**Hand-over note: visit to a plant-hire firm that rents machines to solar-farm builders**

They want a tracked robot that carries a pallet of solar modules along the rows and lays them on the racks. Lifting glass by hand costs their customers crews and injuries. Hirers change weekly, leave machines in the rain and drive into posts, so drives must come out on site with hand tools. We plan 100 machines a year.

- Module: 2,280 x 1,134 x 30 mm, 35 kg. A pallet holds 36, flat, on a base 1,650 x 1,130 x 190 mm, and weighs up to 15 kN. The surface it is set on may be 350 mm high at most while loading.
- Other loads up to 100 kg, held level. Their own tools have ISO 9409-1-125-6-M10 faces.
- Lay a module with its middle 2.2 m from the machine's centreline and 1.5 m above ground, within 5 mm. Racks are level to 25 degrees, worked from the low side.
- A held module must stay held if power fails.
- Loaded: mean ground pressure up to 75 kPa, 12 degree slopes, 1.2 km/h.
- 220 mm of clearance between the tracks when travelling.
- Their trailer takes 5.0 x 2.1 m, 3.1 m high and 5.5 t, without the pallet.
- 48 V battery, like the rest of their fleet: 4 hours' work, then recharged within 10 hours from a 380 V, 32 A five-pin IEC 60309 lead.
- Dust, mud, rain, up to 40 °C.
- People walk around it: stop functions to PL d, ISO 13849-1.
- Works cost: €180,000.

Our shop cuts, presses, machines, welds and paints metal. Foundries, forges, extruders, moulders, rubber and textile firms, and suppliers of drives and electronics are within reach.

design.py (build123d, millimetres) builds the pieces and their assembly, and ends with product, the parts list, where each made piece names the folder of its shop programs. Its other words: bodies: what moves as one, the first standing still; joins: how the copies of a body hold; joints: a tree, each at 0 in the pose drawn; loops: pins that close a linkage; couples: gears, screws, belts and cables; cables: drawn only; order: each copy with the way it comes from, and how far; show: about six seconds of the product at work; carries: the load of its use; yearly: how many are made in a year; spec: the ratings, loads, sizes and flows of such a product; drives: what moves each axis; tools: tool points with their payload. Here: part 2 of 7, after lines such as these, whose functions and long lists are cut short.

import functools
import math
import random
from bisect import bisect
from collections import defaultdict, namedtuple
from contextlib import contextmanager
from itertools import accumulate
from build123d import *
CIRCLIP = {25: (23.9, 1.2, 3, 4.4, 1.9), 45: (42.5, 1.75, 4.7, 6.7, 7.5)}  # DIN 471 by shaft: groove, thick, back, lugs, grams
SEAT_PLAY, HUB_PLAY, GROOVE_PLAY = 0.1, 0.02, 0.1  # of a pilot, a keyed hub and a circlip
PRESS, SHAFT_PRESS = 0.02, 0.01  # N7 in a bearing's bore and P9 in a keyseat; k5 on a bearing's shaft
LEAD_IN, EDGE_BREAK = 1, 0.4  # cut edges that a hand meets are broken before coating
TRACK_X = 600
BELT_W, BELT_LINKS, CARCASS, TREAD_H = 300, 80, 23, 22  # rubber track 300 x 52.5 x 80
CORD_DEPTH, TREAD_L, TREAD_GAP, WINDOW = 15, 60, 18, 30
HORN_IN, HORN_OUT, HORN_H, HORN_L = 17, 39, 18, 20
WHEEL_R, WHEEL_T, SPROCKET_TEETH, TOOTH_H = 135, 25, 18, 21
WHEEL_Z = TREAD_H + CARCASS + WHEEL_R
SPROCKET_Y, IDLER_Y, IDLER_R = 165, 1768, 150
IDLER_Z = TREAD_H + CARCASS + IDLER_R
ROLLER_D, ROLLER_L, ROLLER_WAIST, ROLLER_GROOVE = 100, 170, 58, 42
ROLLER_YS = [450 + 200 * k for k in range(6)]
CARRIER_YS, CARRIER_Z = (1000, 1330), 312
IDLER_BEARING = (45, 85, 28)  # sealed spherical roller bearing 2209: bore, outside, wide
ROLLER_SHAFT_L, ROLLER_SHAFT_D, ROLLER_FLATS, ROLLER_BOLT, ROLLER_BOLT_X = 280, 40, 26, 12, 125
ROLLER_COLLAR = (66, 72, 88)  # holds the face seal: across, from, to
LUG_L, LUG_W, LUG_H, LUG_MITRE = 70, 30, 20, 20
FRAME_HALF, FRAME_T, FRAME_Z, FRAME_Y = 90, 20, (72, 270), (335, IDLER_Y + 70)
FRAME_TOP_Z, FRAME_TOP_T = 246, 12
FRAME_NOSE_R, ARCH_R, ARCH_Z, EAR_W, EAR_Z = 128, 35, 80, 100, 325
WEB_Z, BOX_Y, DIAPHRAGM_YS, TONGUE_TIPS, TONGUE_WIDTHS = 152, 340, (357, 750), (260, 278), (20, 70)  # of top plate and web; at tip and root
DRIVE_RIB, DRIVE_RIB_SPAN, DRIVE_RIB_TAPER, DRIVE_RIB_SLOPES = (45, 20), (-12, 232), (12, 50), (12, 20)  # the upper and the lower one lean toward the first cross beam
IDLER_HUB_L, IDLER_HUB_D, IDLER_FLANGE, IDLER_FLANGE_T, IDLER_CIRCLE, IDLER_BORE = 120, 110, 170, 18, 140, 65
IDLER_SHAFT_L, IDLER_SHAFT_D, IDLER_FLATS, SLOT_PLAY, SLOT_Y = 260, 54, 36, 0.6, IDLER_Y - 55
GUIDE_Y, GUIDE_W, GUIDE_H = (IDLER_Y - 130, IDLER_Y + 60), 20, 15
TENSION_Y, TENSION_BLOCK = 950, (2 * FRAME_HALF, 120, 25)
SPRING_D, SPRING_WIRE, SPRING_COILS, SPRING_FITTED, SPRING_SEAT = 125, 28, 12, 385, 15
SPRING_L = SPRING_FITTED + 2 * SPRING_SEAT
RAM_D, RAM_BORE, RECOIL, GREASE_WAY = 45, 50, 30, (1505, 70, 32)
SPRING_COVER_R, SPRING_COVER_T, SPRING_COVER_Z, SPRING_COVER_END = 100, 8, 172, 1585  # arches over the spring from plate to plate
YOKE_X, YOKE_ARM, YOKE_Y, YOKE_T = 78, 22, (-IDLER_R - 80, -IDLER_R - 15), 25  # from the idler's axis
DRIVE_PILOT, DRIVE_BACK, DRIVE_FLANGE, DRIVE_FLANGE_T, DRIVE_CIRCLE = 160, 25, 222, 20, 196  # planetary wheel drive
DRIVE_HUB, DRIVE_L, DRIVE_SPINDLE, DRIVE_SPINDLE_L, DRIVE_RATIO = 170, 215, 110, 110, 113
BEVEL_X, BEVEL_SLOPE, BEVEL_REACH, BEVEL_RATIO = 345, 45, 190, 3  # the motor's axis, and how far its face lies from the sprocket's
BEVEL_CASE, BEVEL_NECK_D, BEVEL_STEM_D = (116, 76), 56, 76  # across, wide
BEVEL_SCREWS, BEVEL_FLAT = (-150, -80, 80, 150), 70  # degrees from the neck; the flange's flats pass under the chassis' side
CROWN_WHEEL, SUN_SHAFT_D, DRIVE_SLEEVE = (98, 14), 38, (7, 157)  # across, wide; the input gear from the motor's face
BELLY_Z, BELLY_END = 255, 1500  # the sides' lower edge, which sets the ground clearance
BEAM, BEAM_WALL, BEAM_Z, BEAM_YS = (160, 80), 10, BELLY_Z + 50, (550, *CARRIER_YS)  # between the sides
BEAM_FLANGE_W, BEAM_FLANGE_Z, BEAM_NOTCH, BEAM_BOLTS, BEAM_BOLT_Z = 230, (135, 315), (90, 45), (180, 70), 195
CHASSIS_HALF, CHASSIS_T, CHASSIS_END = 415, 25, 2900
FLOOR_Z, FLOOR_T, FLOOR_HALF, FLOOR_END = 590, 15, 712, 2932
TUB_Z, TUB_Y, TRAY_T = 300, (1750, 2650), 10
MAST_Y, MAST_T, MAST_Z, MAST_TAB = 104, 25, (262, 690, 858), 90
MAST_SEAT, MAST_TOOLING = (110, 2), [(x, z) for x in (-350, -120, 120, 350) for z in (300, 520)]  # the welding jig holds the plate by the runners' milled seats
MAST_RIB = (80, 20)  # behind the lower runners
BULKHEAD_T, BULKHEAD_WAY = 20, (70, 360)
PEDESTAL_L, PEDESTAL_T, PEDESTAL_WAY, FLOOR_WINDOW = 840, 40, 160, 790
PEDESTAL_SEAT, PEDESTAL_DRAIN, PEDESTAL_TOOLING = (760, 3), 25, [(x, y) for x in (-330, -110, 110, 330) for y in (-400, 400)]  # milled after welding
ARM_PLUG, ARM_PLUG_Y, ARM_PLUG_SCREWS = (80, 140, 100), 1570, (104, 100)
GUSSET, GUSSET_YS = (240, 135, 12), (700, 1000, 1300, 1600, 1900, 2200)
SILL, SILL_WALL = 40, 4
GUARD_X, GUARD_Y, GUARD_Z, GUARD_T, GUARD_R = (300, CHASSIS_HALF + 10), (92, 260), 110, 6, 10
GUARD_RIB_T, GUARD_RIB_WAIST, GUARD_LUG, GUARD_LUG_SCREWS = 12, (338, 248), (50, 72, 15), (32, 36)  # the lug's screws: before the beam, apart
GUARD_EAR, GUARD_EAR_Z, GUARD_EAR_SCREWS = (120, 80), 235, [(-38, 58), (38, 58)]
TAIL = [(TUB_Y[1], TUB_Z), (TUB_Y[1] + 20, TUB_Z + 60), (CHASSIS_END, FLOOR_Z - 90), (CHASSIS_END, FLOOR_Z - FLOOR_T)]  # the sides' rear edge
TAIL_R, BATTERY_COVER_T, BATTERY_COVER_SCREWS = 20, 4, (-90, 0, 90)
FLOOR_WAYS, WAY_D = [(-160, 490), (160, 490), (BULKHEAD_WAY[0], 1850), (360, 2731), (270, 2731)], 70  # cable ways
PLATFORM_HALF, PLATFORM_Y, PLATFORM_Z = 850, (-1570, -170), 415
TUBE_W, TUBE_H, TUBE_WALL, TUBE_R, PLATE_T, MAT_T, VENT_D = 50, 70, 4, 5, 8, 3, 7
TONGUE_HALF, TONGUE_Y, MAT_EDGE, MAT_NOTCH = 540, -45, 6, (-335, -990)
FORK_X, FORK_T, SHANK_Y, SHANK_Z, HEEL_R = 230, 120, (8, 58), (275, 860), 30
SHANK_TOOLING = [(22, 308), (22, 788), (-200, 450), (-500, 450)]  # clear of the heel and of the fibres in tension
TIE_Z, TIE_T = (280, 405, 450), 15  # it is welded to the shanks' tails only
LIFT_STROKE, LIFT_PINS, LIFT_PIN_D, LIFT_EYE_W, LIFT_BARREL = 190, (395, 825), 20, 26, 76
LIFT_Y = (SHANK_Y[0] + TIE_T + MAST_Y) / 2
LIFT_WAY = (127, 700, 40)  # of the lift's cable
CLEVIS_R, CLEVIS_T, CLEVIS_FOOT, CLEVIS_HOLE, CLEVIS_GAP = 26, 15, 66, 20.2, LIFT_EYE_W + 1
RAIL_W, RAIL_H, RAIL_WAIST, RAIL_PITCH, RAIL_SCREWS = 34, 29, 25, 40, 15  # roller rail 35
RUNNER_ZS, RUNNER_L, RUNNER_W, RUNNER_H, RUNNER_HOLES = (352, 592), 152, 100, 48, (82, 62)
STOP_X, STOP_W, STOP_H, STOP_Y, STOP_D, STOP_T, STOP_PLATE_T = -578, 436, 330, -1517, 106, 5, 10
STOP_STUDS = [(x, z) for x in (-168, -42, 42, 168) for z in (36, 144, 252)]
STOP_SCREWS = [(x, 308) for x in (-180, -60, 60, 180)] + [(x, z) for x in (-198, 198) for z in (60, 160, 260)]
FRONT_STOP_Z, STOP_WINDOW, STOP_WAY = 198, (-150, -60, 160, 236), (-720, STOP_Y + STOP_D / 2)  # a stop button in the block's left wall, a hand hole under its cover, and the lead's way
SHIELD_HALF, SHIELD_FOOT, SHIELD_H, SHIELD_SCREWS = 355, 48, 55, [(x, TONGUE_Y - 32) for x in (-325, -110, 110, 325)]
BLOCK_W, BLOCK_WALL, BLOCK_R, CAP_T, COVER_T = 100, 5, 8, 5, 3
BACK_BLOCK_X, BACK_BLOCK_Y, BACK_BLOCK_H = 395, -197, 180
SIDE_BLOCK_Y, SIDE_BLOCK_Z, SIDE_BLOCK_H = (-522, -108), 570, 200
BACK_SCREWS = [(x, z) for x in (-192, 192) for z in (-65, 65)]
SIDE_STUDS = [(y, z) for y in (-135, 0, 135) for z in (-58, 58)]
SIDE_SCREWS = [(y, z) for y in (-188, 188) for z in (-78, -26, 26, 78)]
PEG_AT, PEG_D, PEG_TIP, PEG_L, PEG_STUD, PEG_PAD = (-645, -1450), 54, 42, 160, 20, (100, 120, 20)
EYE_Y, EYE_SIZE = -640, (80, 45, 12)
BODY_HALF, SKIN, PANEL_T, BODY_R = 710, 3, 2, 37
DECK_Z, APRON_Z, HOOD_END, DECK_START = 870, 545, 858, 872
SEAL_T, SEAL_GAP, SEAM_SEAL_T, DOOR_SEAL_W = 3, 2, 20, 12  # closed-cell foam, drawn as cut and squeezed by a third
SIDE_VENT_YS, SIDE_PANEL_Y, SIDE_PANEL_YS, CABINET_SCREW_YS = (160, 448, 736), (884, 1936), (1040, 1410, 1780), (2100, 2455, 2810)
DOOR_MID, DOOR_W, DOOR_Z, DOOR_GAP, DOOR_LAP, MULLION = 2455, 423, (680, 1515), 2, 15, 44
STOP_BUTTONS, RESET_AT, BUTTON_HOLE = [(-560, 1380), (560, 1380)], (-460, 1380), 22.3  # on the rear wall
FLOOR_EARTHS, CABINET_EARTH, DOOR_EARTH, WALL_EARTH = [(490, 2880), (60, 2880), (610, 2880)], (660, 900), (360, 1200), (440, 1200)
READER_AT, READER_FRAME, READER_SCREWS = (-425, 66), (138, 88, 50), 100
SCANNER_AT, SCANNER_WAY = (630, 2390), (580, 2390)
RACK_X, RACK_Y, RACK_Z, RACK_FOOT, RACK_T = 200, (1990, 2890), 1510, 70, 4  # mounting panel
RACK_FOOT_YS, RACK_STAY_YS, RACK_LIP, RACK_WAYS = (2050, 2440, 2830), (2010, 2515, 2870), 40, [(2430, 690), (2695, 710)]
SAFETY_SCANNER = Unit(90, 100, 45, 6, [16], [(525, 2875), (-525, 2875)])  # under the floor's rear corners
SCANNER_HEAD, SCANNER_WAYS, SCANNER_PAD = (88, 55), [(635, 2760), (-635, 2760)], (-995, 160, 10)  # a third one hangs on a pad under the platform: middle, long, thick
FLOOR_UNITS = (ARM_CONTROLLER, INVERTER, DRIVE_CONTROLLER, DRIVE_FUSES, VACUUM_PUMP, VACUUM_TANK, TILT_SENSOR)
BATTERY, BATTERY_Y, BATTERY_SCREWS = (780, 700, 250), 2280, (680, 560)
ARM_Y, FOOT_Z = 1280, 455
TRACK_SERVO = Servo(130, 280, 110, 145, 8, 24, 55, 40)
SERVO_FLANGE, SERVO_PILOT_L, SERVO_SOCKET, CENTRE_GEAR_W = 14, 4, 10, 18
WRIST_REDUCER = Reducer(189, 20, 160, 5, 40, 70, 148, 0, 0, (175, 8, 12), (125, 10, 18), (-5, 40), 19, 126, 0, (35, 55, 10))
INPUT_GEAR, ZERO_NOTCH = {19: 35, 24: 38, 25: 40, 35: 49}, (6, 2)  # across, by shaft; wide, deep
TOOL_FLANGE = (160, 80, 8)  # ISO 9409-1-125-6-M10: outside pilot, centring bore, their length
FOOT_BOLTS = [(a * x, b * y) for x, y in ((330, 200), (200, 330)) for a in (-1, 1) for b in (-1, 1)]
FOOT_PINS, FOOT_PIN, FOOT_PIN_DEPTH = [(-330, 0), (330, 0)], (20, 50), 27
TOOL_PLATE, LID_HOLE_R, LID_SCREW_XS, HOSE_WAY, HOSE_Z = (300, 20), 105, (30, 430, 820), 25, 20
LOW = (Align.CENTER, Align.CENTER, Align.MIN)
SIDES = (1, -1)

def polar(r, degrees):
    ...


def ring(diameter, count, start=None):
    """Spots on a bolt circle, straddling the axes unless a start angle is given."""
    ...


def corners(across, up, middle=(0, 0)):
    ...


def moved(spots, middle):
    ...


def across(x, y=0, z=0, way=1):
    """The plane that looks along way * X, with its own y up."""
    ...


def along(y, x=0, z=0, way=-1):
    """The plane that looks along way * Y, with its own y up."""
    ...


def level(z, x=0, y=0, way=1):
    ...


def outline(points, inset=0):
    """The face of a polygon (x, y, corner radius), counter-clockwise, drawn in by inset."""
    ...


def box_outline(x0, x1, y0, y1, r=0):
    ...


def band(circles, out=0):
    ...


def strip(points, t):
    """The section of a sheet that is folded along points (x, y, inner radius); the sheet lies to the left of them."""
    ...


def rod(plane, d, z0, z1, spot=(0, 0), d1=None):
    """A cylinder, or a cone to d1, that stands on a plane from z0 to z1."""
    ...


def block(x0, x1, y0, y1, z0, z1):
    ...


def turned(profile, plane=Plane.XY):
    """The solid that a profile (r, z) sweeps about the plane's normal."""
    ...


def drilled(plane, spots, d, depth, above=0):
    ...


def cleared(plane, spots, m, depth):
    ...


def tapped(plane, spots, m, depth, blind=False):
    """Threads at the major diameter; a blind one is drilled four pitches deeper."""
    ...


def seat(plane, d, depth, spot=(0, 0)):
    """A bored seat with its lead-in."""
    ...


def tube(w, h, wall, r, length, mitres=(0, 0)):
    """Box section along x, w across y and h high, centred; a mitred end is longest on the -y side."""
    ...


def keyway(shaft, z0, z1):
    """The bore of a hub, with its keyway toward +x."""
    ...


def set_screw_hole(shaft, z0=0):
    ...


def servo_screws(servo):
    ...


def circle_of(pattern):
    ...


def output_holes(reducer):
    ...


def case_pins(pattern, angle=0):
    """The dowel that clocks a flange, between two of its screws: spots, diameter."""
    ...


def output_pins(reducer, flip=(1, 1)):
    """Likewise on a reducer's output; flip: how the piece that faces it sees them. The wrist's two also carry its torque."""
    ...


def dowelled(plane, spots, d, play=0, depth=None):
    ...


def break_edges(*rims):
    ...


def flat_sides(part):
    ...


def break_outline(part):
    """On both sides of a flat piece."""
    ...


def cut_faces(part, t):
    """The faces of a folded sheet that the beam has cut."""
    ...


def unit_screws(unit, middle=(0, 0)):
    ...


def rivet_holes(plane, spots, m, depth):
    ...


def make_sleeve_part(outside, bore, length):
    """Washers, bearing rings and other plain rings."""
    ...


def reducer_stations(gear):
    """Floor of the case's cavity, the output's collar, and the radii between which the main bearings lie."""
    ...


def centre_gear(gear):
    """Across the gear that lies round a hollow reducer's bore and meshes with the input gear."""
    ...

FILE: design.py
def zero_notch(d, z0, z1, angle=0):
    wide, deep = ZERO_NOTCH
    add(Rot(Z=angle) * block(d / 2 - deep, d, -wide / 2, wide / 2, z0, z1), mode=Mode.SUBTRACT)


def make_reducer_case(gear):
    floor, _, _, wall = reducer_stations(gear)
    with BuildPart() as part:
        add(rod(Plane.XY, gear.body, -gear.back, gear.thick + gear.nose))
        Cylinder(gear.flange / 2, gear.thick, align=LOW)
        add(rod(Plane.XY, 2 * wall, floor, gear.rise), mode=Mode.SUBTRACT)
        drilled(level(floor), [(gear.offset, 0)], INPUT_GEAR[gear.shaft] + 0.2, floor + gear.back)
        if gear.input_bearing:
            drilled(level(-gear.back, way=-1) if gear.bore else level(floor), [(gear.offset, 0)], *gear.input_bearing[1:])
        if gear.bore:
            drilled(level(floor), [(0, 0)], centre_gear(gear) + 2, CENTRE_GEAR_W + 1)
            Hole(gear.bore / 2)
        cleared(level(gear.thick), circle_of(gear.case), gear.case[1], gear.thick)
        dowelled(level(gear.thick), *case_pins(gear.case), HUB_PLAY, gear.thick)
        zero_notch(gear.flange, 0, gear.thick)
    return part.part


def make_reducer_output(gear):
    floor, collar, core, _ = reducer_stations(gear)
    with BuildPart() as part:
        add([rod(Plane.XY, 2 * core, floor + 1, collar), rod(Plane.XY, gear.out, collar, gear.rise)])
        chamfer(part.edges().group_by(Axis.Z)[-1], LEAD_IN)
        if gear.bore:
            add(rod(Plane.XY, centre_gear(gear), floor - CENTRE_GEAR_W, floor + 1))
            Hole(gear.bore / 2)
        else:
            add(rod(Plane.XY, INPUT_GEAR[gear.shaft] + 2, floor, gear.sleeve[1] + 1), mode=Mode.SUBTRACT)
            if gear.input_bearing:
                add(rod(Plane.XY, gear.input_bearing[1], floor, gear.sleeve[1]), mode=Mode.SUBTRACT)
        tapped(level(gear.rise), output_holes(gear), gear.ring[1], 2 * gear.ring[1] - 1)
        dowelled(level(gear.rise), *output_pins(gear), HUB_PLAY)
        zero_notch(gear.out, gear.thick + gear.nose + 1, gear.rise, gear.zero)
    return part.part


def tool_bolts():
    return ring(WRIST_REDUCER.ring[0], 6)


def make_tool_flange():
    """The output of the last reducer, to ISO 9409-1-125-6-M10."""
    gear, (pilot, bore, length) = WRIST_REDUCER, TOOL_FLANGE
    (floor, collar, core, _), face = reducer_stations(gear), level(gear.rise)
    with BuildPart() as part:
        add([rod(Plane.XY, 2 * core, floor + 1, collar), rod(Plane.XY, gear.out, collar, gear.rise), rod(face, pilot, -length, 0)])
        chamfer(part.edges().group_by(Axis.Z)[-1], LEAD_IN)
        add(rod(Plane.XY, INPUT_GEAR[gear.shaft] + 2, floor, gear.sleeve[1] + 1), mode=Mode.SUBTRACT)
        seat(face, bore, length)
        tapped(face, tool_bolts(), gear.ring[1], 2 * gear.ring[1] - 1)
        dowelled(face, *case_pins(gear.ring), HUB_PLAY)
        zero_notch(pilot, gear.rise - length, gear.rise)
    return part.part


def make_input_bearing(gear):
    """Carries an input gear that sits on no motor's shaft."""
    bore, outside, wide = gear.input_bearing
    return make_sleeve_part(outside, bore + 0.06, wide)


def make_reducer_bearings(gear):
    floor, collar, core, wall = reducer_stations(gear)
    with BuildPart() as part:
        waist = [(core + 3, floor + 1 + f * (collar - floor - 2)) for f in (0.35, 0.65)]
        add(turned([(core + 0.3, floor + 1), (wall, floor + 1), (wall, collar - 1), (core + 0.3, collar - 1), (core + 0.3, waist[1][1]), waist[1], waist[0], (core + 0.3, waist[0][1])]))
    return part.part


def make_reducer_seal(gear):
    """Its two lips are drawn as they are before the output spreads them."""
    top, wall, lip = gear.thick + gear.nose, reducer_stations(gear)[3], gear.out / 2 - 0.5
    with BuildPart() as part:
        add(turned([(wall, top - 7), (wall, top), (lip + 1, top), (lip, top - 1), (lip, top - 2.5), (lip + 1, top - 3.5), (lip, top - 4.5), (lip, top - 6), (lip + 1, top - 7)]))
    return part.part


def make_input_gear(shaft, z0, z1):
    with BuildPart() as part:
        add(rod(Plane.XY, INPUT_GEAR[shaft], z0, z1))
        chamfer(part.edges().group_by(Axis.Z)[-1], LEAD_IN)
        keyway(shaft, z0, min(z0 + 70, z1 - 6))
        set_screw_hole(shaft, z0)
    return part.part


SPROCKET_SEAT = FRAME_HALF - WHEEL_T / 2  # from the inner frame plate
BEVEL_Z = BEVEL_X - TRACK_X + FRAME_HALF
CROWN_Z = BEVEL_Z + INPUT_GEAR[TRACK_SERVO.shaft] / 2 + 0.2
BEVEL_MOTOR_SEAT, BEVEL_BOLTS = Plane((BEVEL_REACH, 0, BEVEL_Z), (0, 0, -1), (-1, 0, 0)), [polar(TRACK_SERVO.circle / 2, a) for a in BEVEL_SCREWS]


def make_wheel_drive_spindle():
    with BuildPart() as part:
        add(turned([(0, -DRIVE_BACK), (DRIVE_PILOT / 2, -DRIVE_BACK), (DRIVE_PILOT / 2, 0), (DRIVE_FLANGE / 2, 0), (DRIVE_FLANGE / 2, DRIVE_FLANGE_T), (DRIVE_SPINDLE / 2, DRIVE_FLANGE_T), (DRIVE_SPINDLE / 2, DRIVE_SPINDLE_L), (0, DRIVE_SPINDLE_L)]))
        Hole(SUN_SHAFT_D / 2 + 0.1)
        back = level(-DRIVE_BACK, way=-1)
        drilled(back, [(0, 0)], TRACK_SERVO.pilot + SEAT_PLAY, SERVO_PILOT_L + 1)
        tapped(back, BEVEL_BOLTS, TRACK_SERVO.screw, 20)
        tapped(level(DRIVE_FLANGE_T), ring(DRIVE_CIRCLE, 8), 12, DRIVE_FLANGE_T)
    return part.part


def make_wheel_drive_angle_head():
    # Its neck points along x. The bearings and seals of its two shafts are left out
    (d, wide), servo, lid = BEVEL_CASE, TRACK_SERVO, BEVEL_Z - BEVEL_NECK_D / 2 - 1
    motor_face = Plane(BEVEL_MOTOR_SEAT.origin, BEVEL_MOTOR_SEAT.x_dir, -BEVEL_MOTOR_SEAT.z_dir)
    flange, pilot_end = -DRIVE_BACK - SERVO_FLANGE, SERVO_PILOT_L - DRIVE_BACK
    with BuildPart() as part:
        add(turned([(0, lid), (d / 2, lid), (d / 2, lid + wide), (BEVEL_STEM_D / 2, lid + wide), (BEVEL_STEM_D / 2, flange), (DRIVE_PILOT / 2, flange), (DRIVE_PILOT / 2, -DRIVE_BACK),
                    (servo.pilot / 2, -DRIVE_BACK), (servo.pilot / 2, pilot_end - LEAD_IN), (servo.pilot / 2 - LEAD_IN, pilot_end), (0, pilot_end)]))
        add([Rot(Z=way * (90 - BEVEL_SLOPE)) * block(BEVEL_FLAT, DRIVE_PILOT, -DRIVE_PILOT, DRIVE_PILOT, flange, 0) for way in SIDES], mode=Mode.SUBTRACT)
        add(rod(motor_face, BEVEL_NECK_D, -BEVEL_REACH + d / 4, 0))
        with BuildSketch(motor_face):
            RectangleRounded(servo.frame, servo.frame, 0.1 * servo.frame)
        extrude(amount=-SERVO_FLANGE)
        add([rod(Plane.XY, CROWN_WHEEL[0] + 2, lid + 6, CROWN_Z + CROWN_WHEEL[1] + 0.2), rod(Plane.XY, SUN_SHAFT_D + 0.1, CROWN_Z, 0)], mode=Mode.SUBTRACT)
        drilled(motor_face, [(0, 0)], INPUT_GEAR[servo.shaft] + 0.2, BEVEL_REACH)
        seat(motor_face, servo.pilot + SEAT_PLAY, SERVO_PILOT_L + 1)
        tapped(motor_face, servo_screws(servo), servo.screw, SERVO_FLANGE)
        cleared(level(-DRIVE_BACK), BEVEL_BOLTS, servo.screw, SERVO_FLANGE)
    return part.part


def make_wheel_drive_sun_shaft():
    """From the angle head's crown wheel to the first sun in the hub."""
    d, wide = CROWN_WHEEL
    with BuildPart() as part:
        add([rod(Plane.XY, d, CROWN_Z, CROWN_Z + wide), rod(Plane.XY, SUN_SHAFT_D, CROWN_Z, DRIVE_SPINDLE_L)])
        chamfer(part.edges().group_by(Axis.Z)[-1], LEAD_IN)
    return part.part


def make_wheel_drive_hub():
    r, flange = DRIVE_HUB / 2, SPROCKET_SEAT - DRIVE_FLANGE_T
    with BuildPart() as part:
        add(turned([(0, DRIVE_FLANGE_T + 1), (r, DRIVE_FLANGE_T + 1), (r, flange), (DRIVE_FLANGE / 2, flange), (DRIVE_FLANGE / 2, SPROCKET_SEAT), (r, SPROCKET_SEAT), (r, DRIVE_L - 12), (r - 10, DRIVE_L - 4), (r - 22, DRIVE_L - 4), (r - 24, DRIVE_L), (0, DRIVE_L)]))
        add(rod(Plane.XY, DRIVE_SPINDLE + 0.3, 0, 111), mode=Mode.SUBTRACT)
        tapped(level(SPROCKET_SEAT), ring(DRIVE_CIRCLE, 9), 12, DRIVE_FLANGE_T)
        add([rod(Plane.XY, 18, DRIVE_L, DRIVE_L + 4, spot) for spot in ring(80, 2)])  # oil plugs
    return part.part


# ================================================================ tracks
BELT_WHEELS = [(SPROCKET_Y, WHEEL_Z, WHEEL_R), (IDLER_Y, IDLER_Z, IDLER_R), *((y, CARRIER_Z, ROLLER_D / 2) for y in reversed(CARRIER_YS))]


def make_track_belt():
    cord = band(BELT_WHEELS, CORD_DEPTH)
    cord = cord[1:] + cord[:1]
    ends = list(accumulate(edge.length for edge in cord))

    def on_belt(s, inward):
        s %= ends[-1]
        k = bisect(ends, s)
        share = 1 - (ends[k] - s) / cord[k].length
        return cord[k] @ share + Vector(0, 0, 1).cross(cord[k] % share) * inward

    def on_link(link, points, x0, x1):
        spots = [on_belt(link * ends[-1] / BELT_LINKS + s, inward) + Vector(0, 0, x0) for s, inward in points]
        return Solid.extrude(Face(Wire.make_polygon(spots)), (0, 0, x1 - x0))

    top = CORD_DEPTH - CARCASS - TREAD_H
    tread = [(6 - TREAD_L / 2, top), (TREAD_L / 2 - 6, top), (TREAD_L / 2, 0), (-TREAD_L / 2, 0)]
    horn = [(-HORN_L / 2, 8), (HORN_L / 2, 8), (HORN_L / 4, CORD_DEPTH + HORN_H), (-HORN_L / 4, CORD_DEPTH + HORN_H)]
    window = [(-WINDOW / 2, -12), (WINDOW / 2, -12), (WINDOW / 2, 20), (-WINDOW / 2, 20)]
    with BuildPart() as part:
        extrude(Face(Wire(band(BELT_WHEELS, CARCASS)), [Wire(band(BELT_WHEELS))]), BELT_W / 2, dir=(0, 0, 1), both=True)
        add([on_link(k + 0.5, tread, *((TREAD_GAP, BELT_W / 2) if k % 2 else (-BELT_W / 2, -TREAD_GAP))) for k in range(BELT_LINKS)])
        add([on_link(k + 0.5, horn, *xs) for k in range(BELT_LINKS) for xs in ((HORN_IN, HORN_OUT), (-HORN_OUT, -HORN_IN))])
        add([on_link(k, window, -WINDOW / 2, WINDOW / 2) for k in range(BELT_LINKS)], mode=Mode.SUBTRACT)
    return part.part


def track_plate_outline(front):
    (low, high), rear = FRAME_Z, FRAME_Y[1]
    slot, notch = (IDLER_FLATS + SLOT_PLAY) / 2, ROLLER_SHAFT_D / 2 + 2
    fork = [(rear - 50, low, 40), (rear, IDLER_Z - 75, 20), (rear, IDLER_Z - slot), (SLOT_Y, IDLER_Z - slot, 5), (SLOT_Y, IDLER_Z + slot, 5), (rear, IDLER_Z + slot), (rear, high, 25)]
    ears = [(y + u, z, r) for y in reversed(CARRIER_YS) for u, z, r in ((EAR_W * 0.7, high, 10), (EAR_W * 0.4, EAR_Z, 8), (notch, EAR_Z, 0), (notch, CARRIER_Z - 16, 8), (-notch, CARRIER_Z - 16, 8), (-notch, EAR_Z, 0), (-EAR_W * 0.4, EAR_Z, 8), (-EAR_W * 0.7, high, 10))]
    return outline([(front, low, 20), *fork, *ears, (front, high, 20)])


def make_outer_track_plate():
    with BuildPart() as part:
        with BuildSketch():
            add(track_plate_outline(FRAME_Y[0]))
            with Locations([(y, ARCH_Z) for y in ROLLER_YS]):
                Circle(ARCH_R, mode=Mode.SUBTRACT)
        extrude(amount=FRAME_T)
        break_outline(part)
    return part.part


def beam_bolts():
    return [spot for y in BEAM_YS for spot in corners(*BEAM_BOLTS, (y, BEAM_BOLT_Z))]


def make_inner_track_plate():
    with BuildPart() as part:
        with BuildSketch():
            add(track_plate_outline(SPROCKET_Y))
            with Locations((SPROCKET_Y, WHEEL_Z)):
                Circle(FRAME_NOSE_R)
                for way, slope in zip(SIDES, DRIVE_RIB_SLOPES):
                    add(box_outline(0, DRIVE_RIB_SPAN[1], *sorted((0, way * FRAME_NOSE_R))), rotation=-way * slope)  # under the ribs
                Circle(DRIVE_PILOT / 2 + 0.3, mode=Mode.SUBTRACT)
            with Locations((GREASE_WAY[0], IDLER_Z)):
                SlotOverall(*GREASE_WAY[1:], mode=Mode.SUBTRACT)  # for the grease gun
            with Locations([(y, ARCH_Z) for y in ROLLER_YS]):
                Circle(ARCH_R, mode=Mode.SUBTRACT)
        extrude(amount=FRAME_T)
        cleared(level(FRAME_T), moved(ring(DRIVE_CIRCLE, 8), (SPROCKET_Y, WHEEL_Z)), 12, FRAME_T)
        tapped(level(FRAME_T), beam_bolts(), 16, FRAME_T)
    return part.part


def box_plate_outline(tip, end):
    """Its tongue runs forward along the inner plate, which lies at -x."""
    narrow, wide = TONGUE_WIDTHS
    return outline([(-FRAME_HALF, tip), (narrow - FRAME_HALF, tip), (wide - FRAME_HALF, BOX_Y, 30), (FRAME_HALF, BOX_Y), (FRAME_HALF, end), (-FRAME_HALF, end)])


def make_track_top_plate():
    with BuildPart() as part:
        extrude(box_plate_outline(TONGUE_TIPS[0], TENSION_Y), FRAME_TOP_T)
    return part.part


def make_track_web():
    with BuildPart() as part:
        extrude(box_plate_outline(TONGUE_TIPS[1], DIAPHRAGM_YS[1]), FRAME_TOP_T)
        drilled(level(FRAME_TOP_T), [(-FRAME_HALF, BEAM_YS[0] + way * BEAM_BOLTS[0] / 2) for way in SIDES], 24, FRAME_TOP_T)  # clear of the beam's bolts, and drains
    return part.part


SPRING_COVER_L, SPRING_COVER_SWEEP = SPRING_COVER_END - TENSION_Y, 2 * math.degrees(math.asin(FRAME_HALF / SPRING_COVER_R))


def make_spring_cover():
    """Rolled about y, from its edge at -z toward +x."""
    with BuildPart() as part:
        with BuildSketch(Plane.YZ):
            add(box_outline(0, SPRING_COVER_L, -SPRING_COVER_R, SPRING_COVER_T - SPRING_COVER_R))
        revolve(axis=Axis((0, 0, 0), FRONT), revolution_arc=SPRING_COVER_SWEEP)
    return part.part


def make_track_diaphragm():
    low, cut = WEB_Z + FRAME_TOP_T, 12
    half = [(FRAME_HALF - cut, low), (FRAME_HALF, low + cut), (FRAME_HALF, FRAME_TOP_Z - cut), (FRAME_HALF - cut, FRAME_TOP_Z)]
    with BuildPart() as part:
        extrude(outline(half + [(-x, z) for x, z in reversed(half)]), FRAME_TOP_T)
    return part.part


def make_roller_lug():
    run = LUG_H * math.tan(math.radians(LUG_MITRE))
    with BuildPart() as part:
        with BuildSketch(Plane.YZ):
            add(outline([(-LUG_L / 2, 0), (LUG_L / 2, 0), (LUG_L / 2 - run, LUG_H), (run - LUG_L / 2, LUG_H)]))
        extrude(amount=LUG_W / 2, both=True)
        tapped(level(LUG_H), [(0, 0)], ROLLER_BOLT, LUG_H)
    return part.part


def make_idler_guide():
    with BuildPart() as part:
        Box(GUIDE_W, GUIDE_Y[1] - GUIDE_Y[0], GUIDE_H)
    return part.part


def make_drive_rib():
    (wide, t), (front, rear), (tip, run) = DRIVE_RIB, DRIVE_RIB_SPAN, DRIVE_RIB_TAPER
    with BuildPart() as part:
        extrude(outline([(0, front), (tip, front), (wide, front + run), (wide, rear - run), (tip, rear), (0, rear)]), t / 2, both=True)
    return part.part


TENSION_Z, ADJUSTER_L, RAM_PISTON = FRAME_TOP_Z - TENSION_BLOCK[1] / 2, IDLER_Y + YOKE_Y[0] - TENSION_Y, (SPRING_L - 110, SPRING_L - 80)


def make_tension_block():
    with BuildPart() as part:
        Box(*TENSION_BLOCK, align=LOW)
        cleared(level(TENSION_BLOCK[2]), [(0, IDLER_Z - TENSION_Z)], 12, TENSION_BLOCK[2])
    return part.part


def make_recoil_spring():
    # The preloaded spring of the track adjuster, on its guide tube between two seats; its coils are drawn as rings
    r, tube_r, sunk = SPRING_D / 2, SPRING_D / 2 - SPRING_WIRE + 1, SPRING_WIRE / 4
    first, last = SPRING_SEAT + sunk, SPRING_L - SPRING_SEAT - sunk
    with BuildPart() as part:
        add(turned([(0, 0), (r, 0), (r, SPRING_SEAT), (tube_r, SPRING_SEAT), (tube_r, SPRING_L - SPRING_SEAT), (r, SPRING_L - SPRING_SEAT), (r, SPRING_L), (0, SPRING_L)]))
        with Locations([(0, 0, first + (last - first) * k / (SPRING_COILS - 1)) for k in range(SPRING_COILS)]):
            Torus(r - SPRING_WIRE / 2, SPRING_WIRE / 2)
        add([rod(Plane.XY, RAM_BORE + 0.2, RAM_PISTON[0] - RECOIL, RAM_PISTON[1]), rod(Plane.XY, RAM_D + 0.1, RAM_PISTON[1], SPRING_L)], mode=Mode.SUBTRACT)
        tapped(level(0, way=-1), [(0, 0)], 12, 24)
    return part.part


def make_grease_cylinder():
    with BuildPart() as part:
        add([rod(Plane.XY, RAM_BORE, *RAM_PISTON), rod(Plane.XY, RAM_D, RAM_PISTON[1], ADJUSTER_L), rod(Plane.XY, RAM_D + 20, ADJUSTER_L - 15, ADJUSTER_L)])
        add(rod(across(0, z=GREASE_WAY[0] - TENSION_Y), 14, 0, RAM_D + 15))  # grease valve
        tapped(level(ADJUSTER_L), [(0, 0)], 10, 20)
    return part.part


def yoke_outline():
    (front, back), inner, outer, end = YOKE_Y, YOKE_X - YOKE_ARM / 2, YOKE_X + YOKE_ARM / 2, -IDLER_FLATS / 2
    half = [(outer, front, 20), (outer, end, 0), (inner, end, 0), (inner, back, 25)]
    return outline(half + [(-x, y, r) for x, y, r in reversed(half)])


def make_idler_yoke():
    with BuildPart() as part:
        extrude(yoke_outline(), YOKE_T)
        cleared(along(YOKE_Y[0], z=YOKE_T / 2), [(0, 0)], 10, YOKE_Y[1] - YOKE_Y[0])
        tapped(along(-IDLER_FLATS / 2, z=YOKE_T / 2, way=1), [(way * YOKE_X, 0) for way in SIDES], 10, 18, blind=True)
    return part.part

def both_ends(half):
    return half + [(r, -z) for r, z in reversed(half)]


def make_track_roller():
    r, end, bore, (collar, floor, _) = ROLLER_D / 2, ROLLER_L / 2, ROLLER_SHAFT_D / 2 + 0.05, ROLLER_COLLAR
    outside = [(ROLLER_WAIST / 2, ROLLER_GROOVE), (r, ROLLER_GROOVE + 10), (r, end - 3), (r - 3, end)]
    with BuildPart() as part:
        add(turned(both_ends([*outside, (collar / 2 + 0.5, end), (collar / 2 + 0.5, floor - 0.1), (bore, floor - 0.1)])))
    return part.part


def axle_profile(middle_d, bearing, hub_l, length):
    """Half a fixed axle, from its middle: shoulder, bearing seat, and an end that the bearing passes freely."""
    r, seat_r, z = bearing[0] / 2, (bearing[0] + SHAFT_PRESS) / 2, hub_l / 2 - bearing[2] - 2
    return [(middle_d / 2, z), (seat_r, z), (seat_r, hub_l / 2 + 3), (r - 0.25, hub_l / 2 + 4), (r - 0.25, length / 2 - LEAD_IN), (r - 0.25 - LEAD_IN, length / 2)]


def clip_groove(bearing, hub_l):
    """Outside a bearing's inner ring: diameter, from, to."""
    d, t, *_ = CIRCLIP[bearing[0]]
    return d, hub_l / 2 - 2, hub_l / 2 - 2 + t + GROOVE_PLAY


def axle(sizes):
    (d, z0, z1), half = clip_groove(*sizes[1:3]), axle_profile(*sizes)
    r = half[1][0]
    add(turned(both_ends([*half[:2], (r, z0), (d / 2, z0), (d / 2, z1), (r, z1), *half[2:], (0, sizes[-1] / 2)])))


IDLER_AXLE = (IDLER_SHAFT_D, IDLER_BEARING, IDLER_HUB_L, IDLER_SHAFT_L)
IDLER_FLAT_XS = {0: FRAME_HALF - 0.5, 90: YOKE_X - YOKE_ARM / 2 - 1}  # where the flats begin that run in the frame's slots, and those for the yoke


def flats(width, start, length, turn=0):
    add([Rot(Z=turn) * block(-30, 30, a * width / 2, a * 30, b * start, b * length) for a in SIDES for b in SIDES], mode=Mode.SUBTRACT)


def make_roller_shaft():
    (collar, inner, outer), r, end = ROLLER_COLLAR, ROLLER_SHAFT_D / 2, ROLLER_SHAFT_L / 2
    with BuildPart() as part:
        add(turned(both_ends([(r, inner), (collar / 2, inner), (collar / 2, outer), (r, outer), (r, end), (0, end)])))
        flats(ROLLER_FLATS, outer, ROLLER_SHAFT_L)
        cleared(along(-ROLLER_FLATS / 2), [(0, way * ROLLER_BOLT_X) for way in SIDES], ROLLER_BOLT, ROLLER_FLATS)
    return part.part


def make_idler_shaft():
    with BuildPart() as part:
        axle(IDLER_AXLE)
        for turn, start in IDLER_FLAT_XS.items():
            flats(IDLER_FLATS, start, IDLER_SHAFT_L, turn)
        cleared(across(IDLER_FLATS / 2), [(0, way * YOKE_X) for way in SIDES], 10, IDLER_FLATS)
    return part.part


def idler_hub_profile():
    end, seat_r, seat_z, r = IDLER_HUB_L / 2, (IDLER_BEARING[1] - PRESS) / 2, IDLER_HUB_L / 2 - IDLER_BEARING[2] - 2, IDLER_HUB_D / 2
    face, back = -WHEEL_T / 2, -WHEEL_T / 2 - IDLER_FLANGE_T
    outside = [(r - 2, -end), (r, 2 - end), (r, back), (IDLER_FLANGE / 2, back), (IDLER_FLANGE / 2, face), (r, face), (r, end - 2), (r - 2, end)]
    inside = [(seat_r + LEAD_IN, end), (seat_r, end - LEAD_IN), (seat_r, seat_z), (seat_r - 4, seat_z), (seat_r - 4, seat_z - 2), (IDLER_BORE / 2, seat_z - 2)]
    return outside, inside


def make_idler_hub():
    outside, inside = idler_hub_profile()
    with BuildPart() as part:
        add(turned(outside + both_ends(inside)))
        tapped(level(-WHEEL_T / 2), ring(IDLER_CIRCLE, 6), 12, IDLER_FLANGE_T)
    return part.part


def make_idler_wheel():
    with BuildPart() as part:
        with BuildSketch():
            Circle(IDLER_R)
            Circle(IDLER_HUB_D / 2 + 0.3, mode=Mode.SUBTRACT)
        extrude(amount=WHEEL_T)
        cleared(level(WHEEL_T), ring(IDLER_CIRCLE, 6), 12, WHEEL_T)
    return part.part


def make_sprocket():
    tooth = ((WHEEL_R - 1, -5.2, 8), (WHEEL_R + TOOTH_H, -2.4, 4), (WHEEL_R + TOOTH_H, 2.4, 4), (WHEEL_R - 1, 5.2, 8))
    with BuildPart() as part:
        with BuildSketch():
            add(outline([(*polar(r, 360 * k / SPROCKET_TEETH - 90 + a), round_by) for k in range(SPROCKET_TEETH) for r, a, round_by in tooth]))
            Circle(DRIVE_HUB / 2 + 0.3, mode=Mode.SUBTRACT)
        extrude(amount=WHEEL_T)
        cleared(level(WHEEL_T), ring(DRIVE_CIRCLE, 9), 12, WHEEL_T)
    return part.part


# ================================================================ chassis
BEAM_FLANGE_X = CHASSIS_HALF + CHASSIS_T
BEAM_FLANGE_T = TRACK_X - FRAME_HALF - FRAME_T - BEAM_FLANGE_X
CHASSIS_Y, CHASSIS_Z = MAST_Y + MAST_T, (BELLY_Z, FLOOR_Z - FLOOR_T)
SILL_X, SILL_L, SILL_YS = BODY_HALF - SKIN - SEAL_GAP, FLOOR_END - CHASSIS_Y - 20, SIDE_VENT_YS + SIDE_PANEL_YS + CABINET_SCREW_YS


def make_cross_beam():
    with BuildPart() as part:
        add(tube(*BEAM, BEAM_WALL, 2 * BEAM_WALL, 2 * CHASSIS_HALF))
        drilled(level(-BEAM[1] / 2, way=-1), [(0, 0)], VENT_D, BEAM_WALL)
    return part.part


def make_beam_flange():
    (low, high), (wide, deep) = BEAM_FLANGE_Z, BEAM_NOTCH
    half = [(BEAM_FLANGE_W / 2, low, 12), (BEAM_FLANGE_W / 2, high, 12), (wide / 2, high, 5), (wide / 2, high - deep, 12)]
    with BuildPart() as part:
        extrude(outline(half + [(-y, z, r) for y, z, r in reversed(half)]), BEAM_FLANGE_T)
        cleared(level(BEAM_FLANGE_T), corners(*BEAM_BOLTS, (0, BEAM_BOLT_Z)), 16, BEAM_FLANGE_T)
    return part.part


TAIL_SLOPE = Plane((0, *((a + b) / 2 for a, b in zip(*TAIL[1:3]))), (1, 0, 0), (0, TAIL[2][1] - TAIL[1][1], TAIL[1][0] - TAIL[2][0]))


def tail_screws(ways=SIDES):
    return [(way * (CHASSIS_HALF + CHASSIS_T / 2), v) for way in ways for v in BATTERY_COVER_SCREWS]


def make_chassis_side(broken=True):
    low, high = CHASSIS_Z
    with BuildPart() as part:
        with BuildSketch():
            add(outline([(CHASSIS_Y, low), (BELLY_END, low, 100), (TUB_Y[0] - 100, TUB_Z, 100), *((*corner, TAIL_R) for corner in TAIL[:-1]), TAIL[-1], (CHASSIS_Y, high)]))
        extrude(amount=CHASSIS_T)
        if broken:
            break_outline(part)
        tapped(Plane(across(CHASSIS_HALF).location.inverse() * TAIL_SLOPE.location), tail_screws([1]), 8, 16, blind=True)
    return part.part


def make_battery_cover(broken=True):
    """Shuts the tub behind the battery's plugs and main leads."""
    low, hollow, knee, (y, top) = TAIL
    with BuildPart() as part:
        extrude(Plane.YZ * strip([(y, top - SEAL_GAP), (*knee, TAIL_R - BATTERY_COVER_T), (*hollow, TAIL_R), low], BATTERY_COVER_T), CHASSIS_HALF + CHASSIS_T, both=True)
        if broken:
            break_edges(*cut_faces(part, BATTERY_COVER_T))
        cleared(TAIL_SLOPE.offset(BATTERY_COVER_T), tail_screws(), 8, BATTERY_COVER_T)
    return part.part


def runner_screws():
    return [spot for way in SIDES for z in RUNNER_ZS for spot in corners(*RUNNER_HOLES, (way * FORK_X, z))]


def runner_seats():
    """From and to; the right runners lie against their seat's outer shoulder, and the left ones find their place by the rail."""
    w, datum = MAST_SEAT[0], FORK_X + RUNNER_W / 2
    return [(datum - w, datum), (-FORK_X - w / 2, w / 2 - FORK_X)]


GUARD_EAR_XS = [way * (GUARD_X[1] - GUARD_EAR[0] / 2) for way in SIDES]


def guard_screws():
    return [spot for x in GUARD_EAR_XS for spot in moved(GUARD_EAR_SCREWS, (x, GUARD_EAR_Z))]


def make_mast_plate(broken=True):
    half, (low, shoulder, top) = CHASSIS_HALF + CHASSIS_T, MAST_Z
    with BuildPart() as part:
        with BuildSketch():
            add(outline([(-half, low), (half, low), (half, shoulder, 40), (2 * MAST_TAB, shoulder, 40), (MAST_TAB, top, 20), (-MAST_TAB, top, 20), (-2 * MAST_TAB, shoulder, 40), (-half, shoulder, 40)]))
            with Locations(LIFT_WAY[:2]):
                Circle(LIFT_WAY[2] / 2, mode=Mode.SUBTRACT)
        extrude(amount=MAST_T)
        if broken:
            break_outline(part)
        add([block(*xs, MAST_Z[0], top, MAST_T - MAST_SEAT[1], MAST_T) for xs in runner_seats()], mode=Mode.SUBTRACT)
        cleared(level(MAST_T), runner_screws(), 10, MAST_T)
        cleared(level(MAST_T), MAST_TOOLING, 8, MAST_T)
        tapped(level(MAST_T), guard_screws(), 12, MAST_T)
    return part.part


def make_mast_rib():
    with BuildPart() as part:
        Box(2 * CHASSIS_HALF, *MAST_RIB)
    return part.part


def make_bulkhead():
    with BuildPart() as part:
        with BuildSketch():
            add(box_outline(-CHASSIS_HALF, CHASSIS_HALF, TUB_Z, CHASSIS_Z[1]))
            with Locations(BULKHEAD_WAY):
                Circle(WAY_D / 2, mode=Mode.SUBTRACT)
        extrude(amount=BULKHEAD_T)
    return part.part


PEDESTAL_UNDER = PEDESTAL_SEAT[1] - PEDESTAL_T
ARM_PLUG_SEAT = level(PEDESTAL_UNDER, BULKHEAD_WAY[0], ARM_PLUG_Y - ARM_Y, -1)


def pedestal_outline():
    """Rain that passes the jacket leaves by its four cut corners."""
    x, y, cut = CHASSIS_HALF, PEDESTAL_L / 2, PEDESTAL_DRAIN
    half = [(x - cut, -y), (x, cut - y), (x, y - cut), (x - cut, y)]
    return Face(outline(half + [(-u, -v) for u, v in half]).outer_wire(), [Wire.make_circle(PEDESTAL_WAY / 2)])


def make_pedestal_plate():
    side, deep = PEDESTAL_SEAT
    with BuildPart() as part:
        extrude(level(deep) * pedestal_outline(), PEDESTAL_T, dir=(0, 0, -1))
        extrude(box_outline(*(-side / 2, side / 2) * 2, 10), deep, mode=Mode.SUBTRACT)
        tapped(Plane.XY, FOOT_BOLTS, 24, PEDESTAL_T)
        dowelled(Plane.XY, FOOT_PINS, FOOT_PIN[0], -PRESS, FOOT_PIN_DEPTH)
        cleared(level(deep), PEDESTAL_TOOLING, 8, PEDESTAL_T)
        tapped(ARM_PLUG_SEAT, corners(*ARM_PLUG_SCREWS), 8, 16, blind=True)
    return part.part


def scanner_screws():
    return [(SCANNER_AT[0], SCANNER_AT[1] + way * READER_SCREWS / 2) for way in SIDES]


def make_floor():
    with BuildPart() as part:
        with BuildSketch():
            add(box_outline(-FLOOR_HALF, FLOOR_HALF, CHASSIS_Y, FLOOR_END, 10))
            with Locations((0, ARM_Y)):
                RectangleRounded(FLOOR_WINDOW, FLOOR_WINDOW, 60, mode=Mode.SUBTRACT)
            with Locations(FLOOR_WAYS):
                Circle(WAY_D / 2, mode=Mode.SUBTRACT)
            with Locations(SCANNER_WAY, *SCANNER_WAYS):
                Circle(HOSE_WAY / 2, mode=Mode.SUBTRACT)
        extrude(amount=-FLOOR_T)
        break_edges(*(rim for side in flat_sides(part) for rim in side.wires() if rim.length > FLOOR_WINDOW))
        for unit in (*FLOOR_UNITS, SAFETY_SCANNER):
            tapped(Plane.XY, [spot for middle in unit.at for spot in unit_screws(unit, middle)], unit.screw, FLOOR_T)
        tapped(Plane.XY, [(RACK_X - RACK_FOOT / 2, y) for y in RACK_FOOT_YS], 8, FLOOR_T)
        tapped(Plane.XY, scanner_screws() + FLOOR_EARTHS, 6, FLOOR_T)
    return part.part


def make_battery_tray():
    with BuildPart() as part:
        with BuildSketch():
            add(box_outline(-CHASSIS_HALF, CHASSIS_HALF, ARM_Y + PEDESTAL_L / 2 + BULKHEAD_T, TUB_Y[1]))
        extrude(amount=TRAY_T)
        cleared(level(TRAY_T), corners(*BATTERY_SCREWS, (0, BATTERY_Y)), 12, TRAY_T)
    return part.part


def make_gusset():
    w, h, t = GUSSET
    with BuildPart() as part:
        with BuildSketch():
            add(outline([(0, -h), (25, -h), (w, -25), (w, 0), (15, 0), (0, -15)]))
        extrude(amount=t)
    return part.part


def make_sill():
    middle = (CHASSIS_Y + FLOOR_END) / 2
    with BuildPart() as part:
        add(tube(SILL, SILL, SILL_WALL, TUBE_R, SILL_L))
        rivet_holes(along(-SILL / 2), [(y - middle, 0) for y in SILL_YS], 6, SILL_WALL)
    return part.part


def make_sill_seal():
    middle = (CHASSIS_Y + FLOOR_END) / 2
    with BuildPart() as part:
        extrude(box_outline(middle - SILL_L / 2, middle + SILL_L / 2, TUBE_R - SILL / 2, SILL / 2 - TUBE_R), SEAL_T)
        cleared(level(SEAL_T), [(y, 0) for y in SILL_YS], 6, SEAL_T)
    return part.part


def make_motor_guard(broken=True):
    with BuildPart() as part:
        with BuildSketch(Plane.YZ):
            add(strip([(GUARD_Y[0], MAST_Z[0] + 10), (GUARD_Y[0], GUARD_Z, GUARD_R), (GUARD_Y[1], GUARD_Z)], GUARD_T))
        extrude(amount=(GUARD_X[1] - GUARD_X[0]) / 2, both=True)
        if broken:
            break_edges(*cut_faces(part, GUARD_T))
    return part.part


def make_guard_ear():
    """Lies between the guard and the mast plate."""
    w, h = GUARD_EAR
    with BuildPart() as part:
        extrude(box_outline(-w / 2, w / 2, 0, h, 8), GUARD_T)
        cleared(level(GUARD_T), GUARD_EAR_SCREWS, 12, GUARD_T)
    return part.part


BEAM_FRONT = BEAM_YS[0] - BEAM[0] / 2


def guard_lug_screws():
    return [(BEAM_FRONT - GUARD_LUG_SCREWS[0], BEAM_Z + way * GUARD_LUG_SCREWS[1] / 2) for way in SIDES]


def make_guard_lug():
    l, h, t = GUARD_LUG
    with BuildPart() as part:
        extrude(outline([(BEAM_FRONT - l, BEAM_Z - h / 2, 15), (BEAM_FRONT, BEAM_Z - h / 2), (BEAM_FRONT, BEAM_Z + h / 2), (BEAM_FRONT - l, BEAM_Z + h / 2, 15)]), t)
        tapped(level(t), guard_lug_screws(), 12, t)
    return part.part


def make_guard_rib():
    """Shuts the guard's inboard side, and passes under the motor to brace it against its lug on the first cross beam."""
    front, low, high, end, flat, relief = GUARD_Y[0] + GUARD_T, GUARD_Z + GUARD_T, MAST_Z[0] - SEAL_GAP, BEAM_FRONT - 12, GUARD_LUG[1] / 2, 2 * GUARD_R
    (y, z), top = GUARD_RIB_WAIST, BEAM_Z + flat
    tail = [(end, z), (end, top), (y + (top - z) / math.tan(math.radians(BEVEL_SLOPE)), top), (y, z, 20)]
    with BuildPart() as part:
        extrude(outline([(front, low + relief), (front + relief, low), (GUARD_Y[1], low), *tail, (CHASSIS_Y, high), (front, GUARD_EAR_Z - relief)]), GUARD_RIB_T)
        cleared(level(GUARD_RIB_T), guard_lug_screws(), 12, GUARD_RIB_T)
    return part.part


def make_clevis_lug():
    reach = MAST_Y - LIFT_Y
    with BuildPart() as part:
        with BuildSketch():
            add(outline([(-CLEVIS_R, -CLEVIS_R, CLEVIS_R - 4), (reach, -CLEVIS_FOOT / 2), (reach, CLEVIS_FOOT / 2), (-CLEVIS_R, CLEVIS_R, CLEVIS_R - 4)]))
        extrude(amount=CLEVIS_T)
        drilled(level(CLEVIS_T), [(0, 0)], CLEVIS_HOLE, CLEVIS_T)
    return part.part


# ================================================================ platform and lift
PLATFORM_L = PLATFORM_Y[1] - PLATFORM_Y[0]
FORK_SIDE = (FORK_X - FORK_T / 2, FORK_X + FORK_T / 2)
RAIL_ZS = [sum(SHANK_Z) / 2 + (k - (RAIL_SCREWS - 1) / 2) * RAIL_PITCH for k in range(RAIL_SCREWS)]
PLATFORM_TUBES = {"front": (2 * PLATFORM_HALF, (1, 1)), "side": (PLATFORM_L, (1, 1)), "rear": (PLATFORM_HALF - FORK_SIDE[1], (0, 1)), "outer": (PLATFORM_HALF - TUBE_W - FORK_SIDE[1], (0, 0)), "middle": (2 * FORK_SIDE[0], (0, 0))}


def make_platform_tube(kind):
    with BuildPart() as part:
        add(tube(TUBE_W, TUBE_H, TUBE_WALL, TUBE_R, *PLATFORM_TUBES[kind]))
        drilled(along(TUBE_W / 2, way=1), [(0, 0)], VENT_D, TUBE_WALL)
    return part.part


def fork_outline(stock=0):
    (front, back), (low, high), top = SHANK_Y, SHANK_Z, PLATFORM_Z + TUBE_H
    tip = PLATFORM_Y[0] + TUBE_W
    return outline([(tip, PLATFORM_Z), (front, PLATFORM_Z, HEEL_R), (front, low), (back + stock, low), (back + stock, high), (front + 25, high), (front, high - 30), (front, top, HEEL_R), (tip, top)])


def make_fork():
    with BuildPart() as part:
        extrude(fork_outline(), FORK_T)
        break_outline(part)
        tapped(across(SHANK_Y[1]), [(z, FORK_T / 2) for z in RAIL_ZS], 8, 21, blind=True)
        cleared(level(FORK_T), SHANK_TOOLING, 8, FORK_T)
    return part.part


def make_fork_tie():
    half, (low, end, top) = FORK_SIDE[0], TIE_Z
    with BuildPart() as part:
        extrude(outline([(-half, low), (half, low), (half, end), (half / 2, top, 30), (-half / 2, top, 30), (-half, end)]), TIE_T)
    return part.part


def make_platform_plate():
    (front, rear), heel = PLATFORM_Y, SHANK_Y[0] - HEEL_R - 2
    half = [(PLATFORM_HALF, front, 5), (PLATFORM_HALF, rear, 5), (TONGUE_HALF, rear, 10), (TONGUE_HALF, TONGUE_Y, 70), (FORK_SIDE[1] + 40, TONGUE_Y, 20), (FORK_SIDE[1], heel, 10)]
    with BuildPart() as part:
        extrude(outline(half + [(-x, y, r) for x, y, r in reversed(half)]), PLATE_T)
        break_outline(part)
        drilled(level(PLATE_T), [STOP_WAY], HOSE_WAY, PLATE_T)
        tapped(level(PLATE_T), SHIELD_SCREWS, 6, PLATE_T)
    return part.part


def make_lift_shield(broken=True):
    """Stands before the slot in which the forks run."""
    with BuildPart() as part:
        extrude(Plane.YZ * strip([(TONGUE_Y - SHIELD_FOOT, 0), (TONGUE_Y, 0, SKIN), (TONGUE_Y, SHIELD_H)], SKIN), SHIELD_HALF, both=True)
        if broken:
            break_edges(*cut_faces(part, SKIN))
        cleared(level(SKIN), SHIELD_SCREWS, 6, SKIN)
    return part.part


def make_scanner_pad():
    _, long, t = SCANNER_PAD
    with BuildPart() as part:
        extrude(box_outline(-long / 2, long / 2, -FORK_SIDE[0], FORK_SIDE[0]), -t)
        break_outline(part)
        tapped(Plane.XY, unit_screws(SAFETY_SCANNER), SAFETY_SCANNER.screw, t)
    return part.part


def make_left_mat():
    edge, front, rear, (x, y) = MAT_EDGE - PLATFORM_HALF, PLATFORM_Y[0] + MAT_EDGE, PLATFORM_Y[1] - MAT_EDGE, MAT_NOTCH
    with BuildPart() as part:
        extrude(outline([(x, front, 3), (-2, front, 3), (-2, rear, 3), (edge, rear, 3), (edge, y, 3), (x, y, 3)]), MAT_T)
    return part.part


def make_right_mat():
    edge, front, rear = PLATFORM_HALF - MAT_EDGE, PLATFORM_Y[0] + MAT_EDGE, PLATFORM_Y[1] - MAT_EDGE
    x, y = BACK_BLOCK_X - 16, BACK_BLOCK_Y - BLOCK_W / 2 - 12
    with BuildPart() as part:
        extrude(outline([(2, front, 3), (edge, front, 3), (edge, y, 3), (x, y, 3), (x, rear, 3), (2, rear, 3)]), MAT_T)
    return part.part


STOP_R = 8


def make_stop_band(broken=True):
    with BuildPart() as part:
        extrude(strip([(STOP_W / 2, 0), (STOP_W / 2, STOP_H, STOP_R), (-STOP_W / 2, STOP_H, STOP_R), (-STOP_W / 2, 0)], STOP_T), STOP_D)
        if broken:
            break_outline(part)
        drilled(across(-STOP_W / 2, FRONT_STOP_Z, STOP_D / 2, -1), [(0, 0)], BUTTON_HOLE, STOP_T)
    return part.part


def stop_outline(inset, lift=0):
    w, h, r = STOP_W / 2 - inset, STOP_H - inset, STOP_R + STOP_T - inset
    return outline([(-w, lift), (w, lift), (w, h, r), (-w, h, r)])


def make_stop_front():
    with BuildPart() as part:
        extrude(stop_outline(STOP_T), STOP_PLATE_T)
        extrude(box_outline(*STOP_WINDOW, 12), STOP_PLATE_T, mode=Mode.SUBTRACT)
        tapped(level(STOP_PLATE_T), STOP_STUDS, 10, STOP_PLATE_T)
        tapped(level(STOP_PLATE_T), STOP_SCREWS, 6, STOP_PLATE_T)
    return part.part


def make_stop_back():
    with BuildPart() as part:
        extrude(stop_outline(STOP_T), STOP_PLATE_T)
    return part.part


def make_stop_cover():
    with BuildPart() as part:
        extrude(stop_outline(STOP_T, 8), COVER_T)
        break_outline(part)
        cleared(level(COVER_T), STOP_STUDS, 10, COVER_T)
        cleared(level(COVER_T), STOP_SCREWS, 6, COVER_T)
    return part.part


BACK_BLOCK_L, SIDE_BLOCK_L = PLATFORM_HALF - BACK_BLOCK_X, SIDE_BLOCK_Y[1] - SIDE_BLOCK_Y[0]


def make_back_block():
    with BuildPart() as part:
        add(tube(BLOCK_W, BACK_BLOCK_H, BLOCK_WALL, BLOCK_R, BACK_BLOCK_L))
        rivet_holes(along(-BLOCK_W / 2), BACK_SCREWS, 6, BLOCK_WALL)
    return part.part


def make_side_block():
    with BuildPart() as part:
        add(tube(BLOCK_W, SIDE_BLOCK_H, BLOCK_WALL, BLOCK_R, SIDE_BLOCK_L))
        rivet_holes(along(-BLOCK_W / 2), SIDE_STUDS, 10, BLOCK_WALL)
        rivet_holes(along(-BLOCK_W / 2), SIDE_SCREWS, 6, BLOCK_WALL)
    return part.part


def make_block_cap(height):
    with BuildPart() as part:
        with BuildSketch():
            RectangleRounded(BLOCK_W, height, BLOCK_R)
        extrude(amount=CAP_T)
    return part.part


def make_back_cover():
    with BuildPart() as part:
        with BuildSketch():
            RectangleRounded(BACK_BLOCK_L - 12, BACK_BLOCK_H - 12, 5)
        extrude(amount=COVER_T)
        break_outline(part)
        cleared(level(COVER_T), BACK_SCREWS, 6, COVER_T)
    return part.part


def make_side_cover():
    with BuildPart() as part:
        with BuildSketch():
            RectangleRounded(SIDE_BLOCK_L - 8, SIDE_BLOCK_H - 12, 5)
        extrude(amount=COVER_T)
        break_outline(part)
        cleared(level(COVER_T), SIDE_STUDS, 10, COVER_T)
        cleared(level(COVER_T), SIDE_SCREWS, 6, COVER_T)
    return part.part


def make_peg_pad():
    w, l, t = PEG_PAD
    front = PLATFORM_Y[0] + TUBE_W - PEG_AT[1]
    with BuildPart() as part:
        extrude(outline([(-w / 2, front), (w / 2, front), (w / 2, front + l, 20), (-w / 2, front + l, 20)]), t)
        tapped(level(t), [(0, 0)], PEG_STUD, t)
    return part.part


def peg_profile():
    r, stud = PEG_STUD / 2, PEG_PAD[2] + 6
    return [(0, -PEG_L), (PEG_TIP / 2 - 3, -PEG_L), (PEG_TIP / 2, 3 - PEG_L), (PEG_D / 2, -60), (PEG_D / 2, 0), (r - 2, 0), (r - 2, 5), (r, 5), (r, stud - 2), (r - 2, stud), (0, stud)]


def make_peg():
    with BuildPart() as part:
        add(turned(peg_profile()))
        drilled(across(PEG_D / 2), [(0, -25)], 9, PEG_D)  # for a tommy bar
    return part.part


def make_lashing_eye():
    w, h, t = EYE_SIZE
    with BuildPart() as part:
        with BuildSketch():
            add(outline([(-w / 2, -h, 18), (w / 2, -h, 18), (w / 2, 0), (-w / 2, 0)]))
            with Locations((0, -h / 2)):
                SlotOverall(w - 34, 18, mode=Mode.SUBTRACT)
        extrude(amount=t)
    return part.part


def rail_section(play=0):
    w, waist = RAIL_W / 2 + play, RAIL_WAIST / 2 + play
    half = [(w, -play), (w, 8), (waist, 12), (waist, 17), (w, 21), (w, RAIL_H + play)]
    return Plane.XZ * outline(half + [(-x, z) for x, z in reversed(half)])


def make_lift_rail():
    spots = [(0, z - sum(SHANK_Z) / 2) for z in RAIL_ZS]
    with BuildPart() as part:
        extrude(rail_section(), (SHANK_Z[1] - SHANK_Z[0]) / 2, both=True)
        cleared(level(RAIL_H), spots, 8, RAIL_H)
        drilled(level(RAIL_H), spots, 14, 12)
    return part.part


def make_lift_runner():
    with BuildPart() as part:
        add([block(-34, 34, -RUNNER_L / 2, RUNNER_L / 2, 7.5, RUNNER_H - 2), block(-RUNNER_W / 2, RUNNER_W / 2, -53, 53, RUNNER_H - 18, RUNNER_H)])
        extrude(rail_section(0.05), RUNNER_L, both=True, mode=Mode.SUBTRACT)
        tapped(level(RUNNER_H), corners(*RUNNER_HOLES), 10, 18)
    return part.part


LIFT_L = LIFT_PINS[1] - LIFT_PINS[0]
LIFT_BORE = (50 - LIFT_L + 30, 50 - LIFT_L + 30 + LIFT_STROKE + 40)  # room of the ball nut, from the upper pin


def make_lift_cylinder():
    half = LIFT_BARREL / 2
    with BuildPart() as part:
        extrude(level(-45) * box_outline(-half, half, -half, half, 8), 95 - LIFT_L)
        add([rod(Plane.YZ, 48, -LIFT_EYE_W / 2, LIFT_EYE_W / 2), block(-LIFT_EYE_W / 2, LIFT_EYE_W / 2, -24, 24, -45, 0)])
        add(block(0, 165, -half, half, -90, -45))  # belt case
        extrude(level(-90) * box_outline(89, 165, -half, half, 8), -170)  # servo motor with brake
        drilled(across(LIFT_EYE_W), [(0, 0)], LIFT_PIN_D + 0.1, 2 * LIFT_EYE_W)
        add([rod(Plane.XY, 56.2, *LIFT_BORE), rod(Plane.XY, 40.1, -LIFT_L, LIFT_BORE[0])], mode=Mode.SUBTRACT)
    return part.part


def make_lift_ram():
    with BuildPart() as part:
        add([rod(level(-LIFT_L).rotated((0, 90, 0)), 48, -LIFT_EYE_W / 2, LIFT_EYE_W / 2), block(-LIFT_EYE_W / 2, LIFT_EYE_W / 2, -15, 15, -LIFT_L, 40 - LIFT_L)])
        add([rod(Plane.XY, 40, 38 - LIFT_L, LIFT_BORE[1]), rod(Plane.XY, 56, LIFT_BORE[1] - 40, LIFT_BORE[1])])
        drilled(across(LIFT_EYE_W), [(0, -LIFT_L)], LIFT_PIN_D + 0.1, 2 * LIFT_EYE_W)
    return part.part


# ================================================================ hood, deck and cabinet
UNDER_DECK = DECK_Z - SKIN
FRAME_SCREWS = [(way * READER_SCREWS / 2, 0) for way in SIDES]
DOOR_H, DOOR_MID_Z = DOOR_Z[1] - DOOR_Z[0], sum(DOOR_Z) / 2
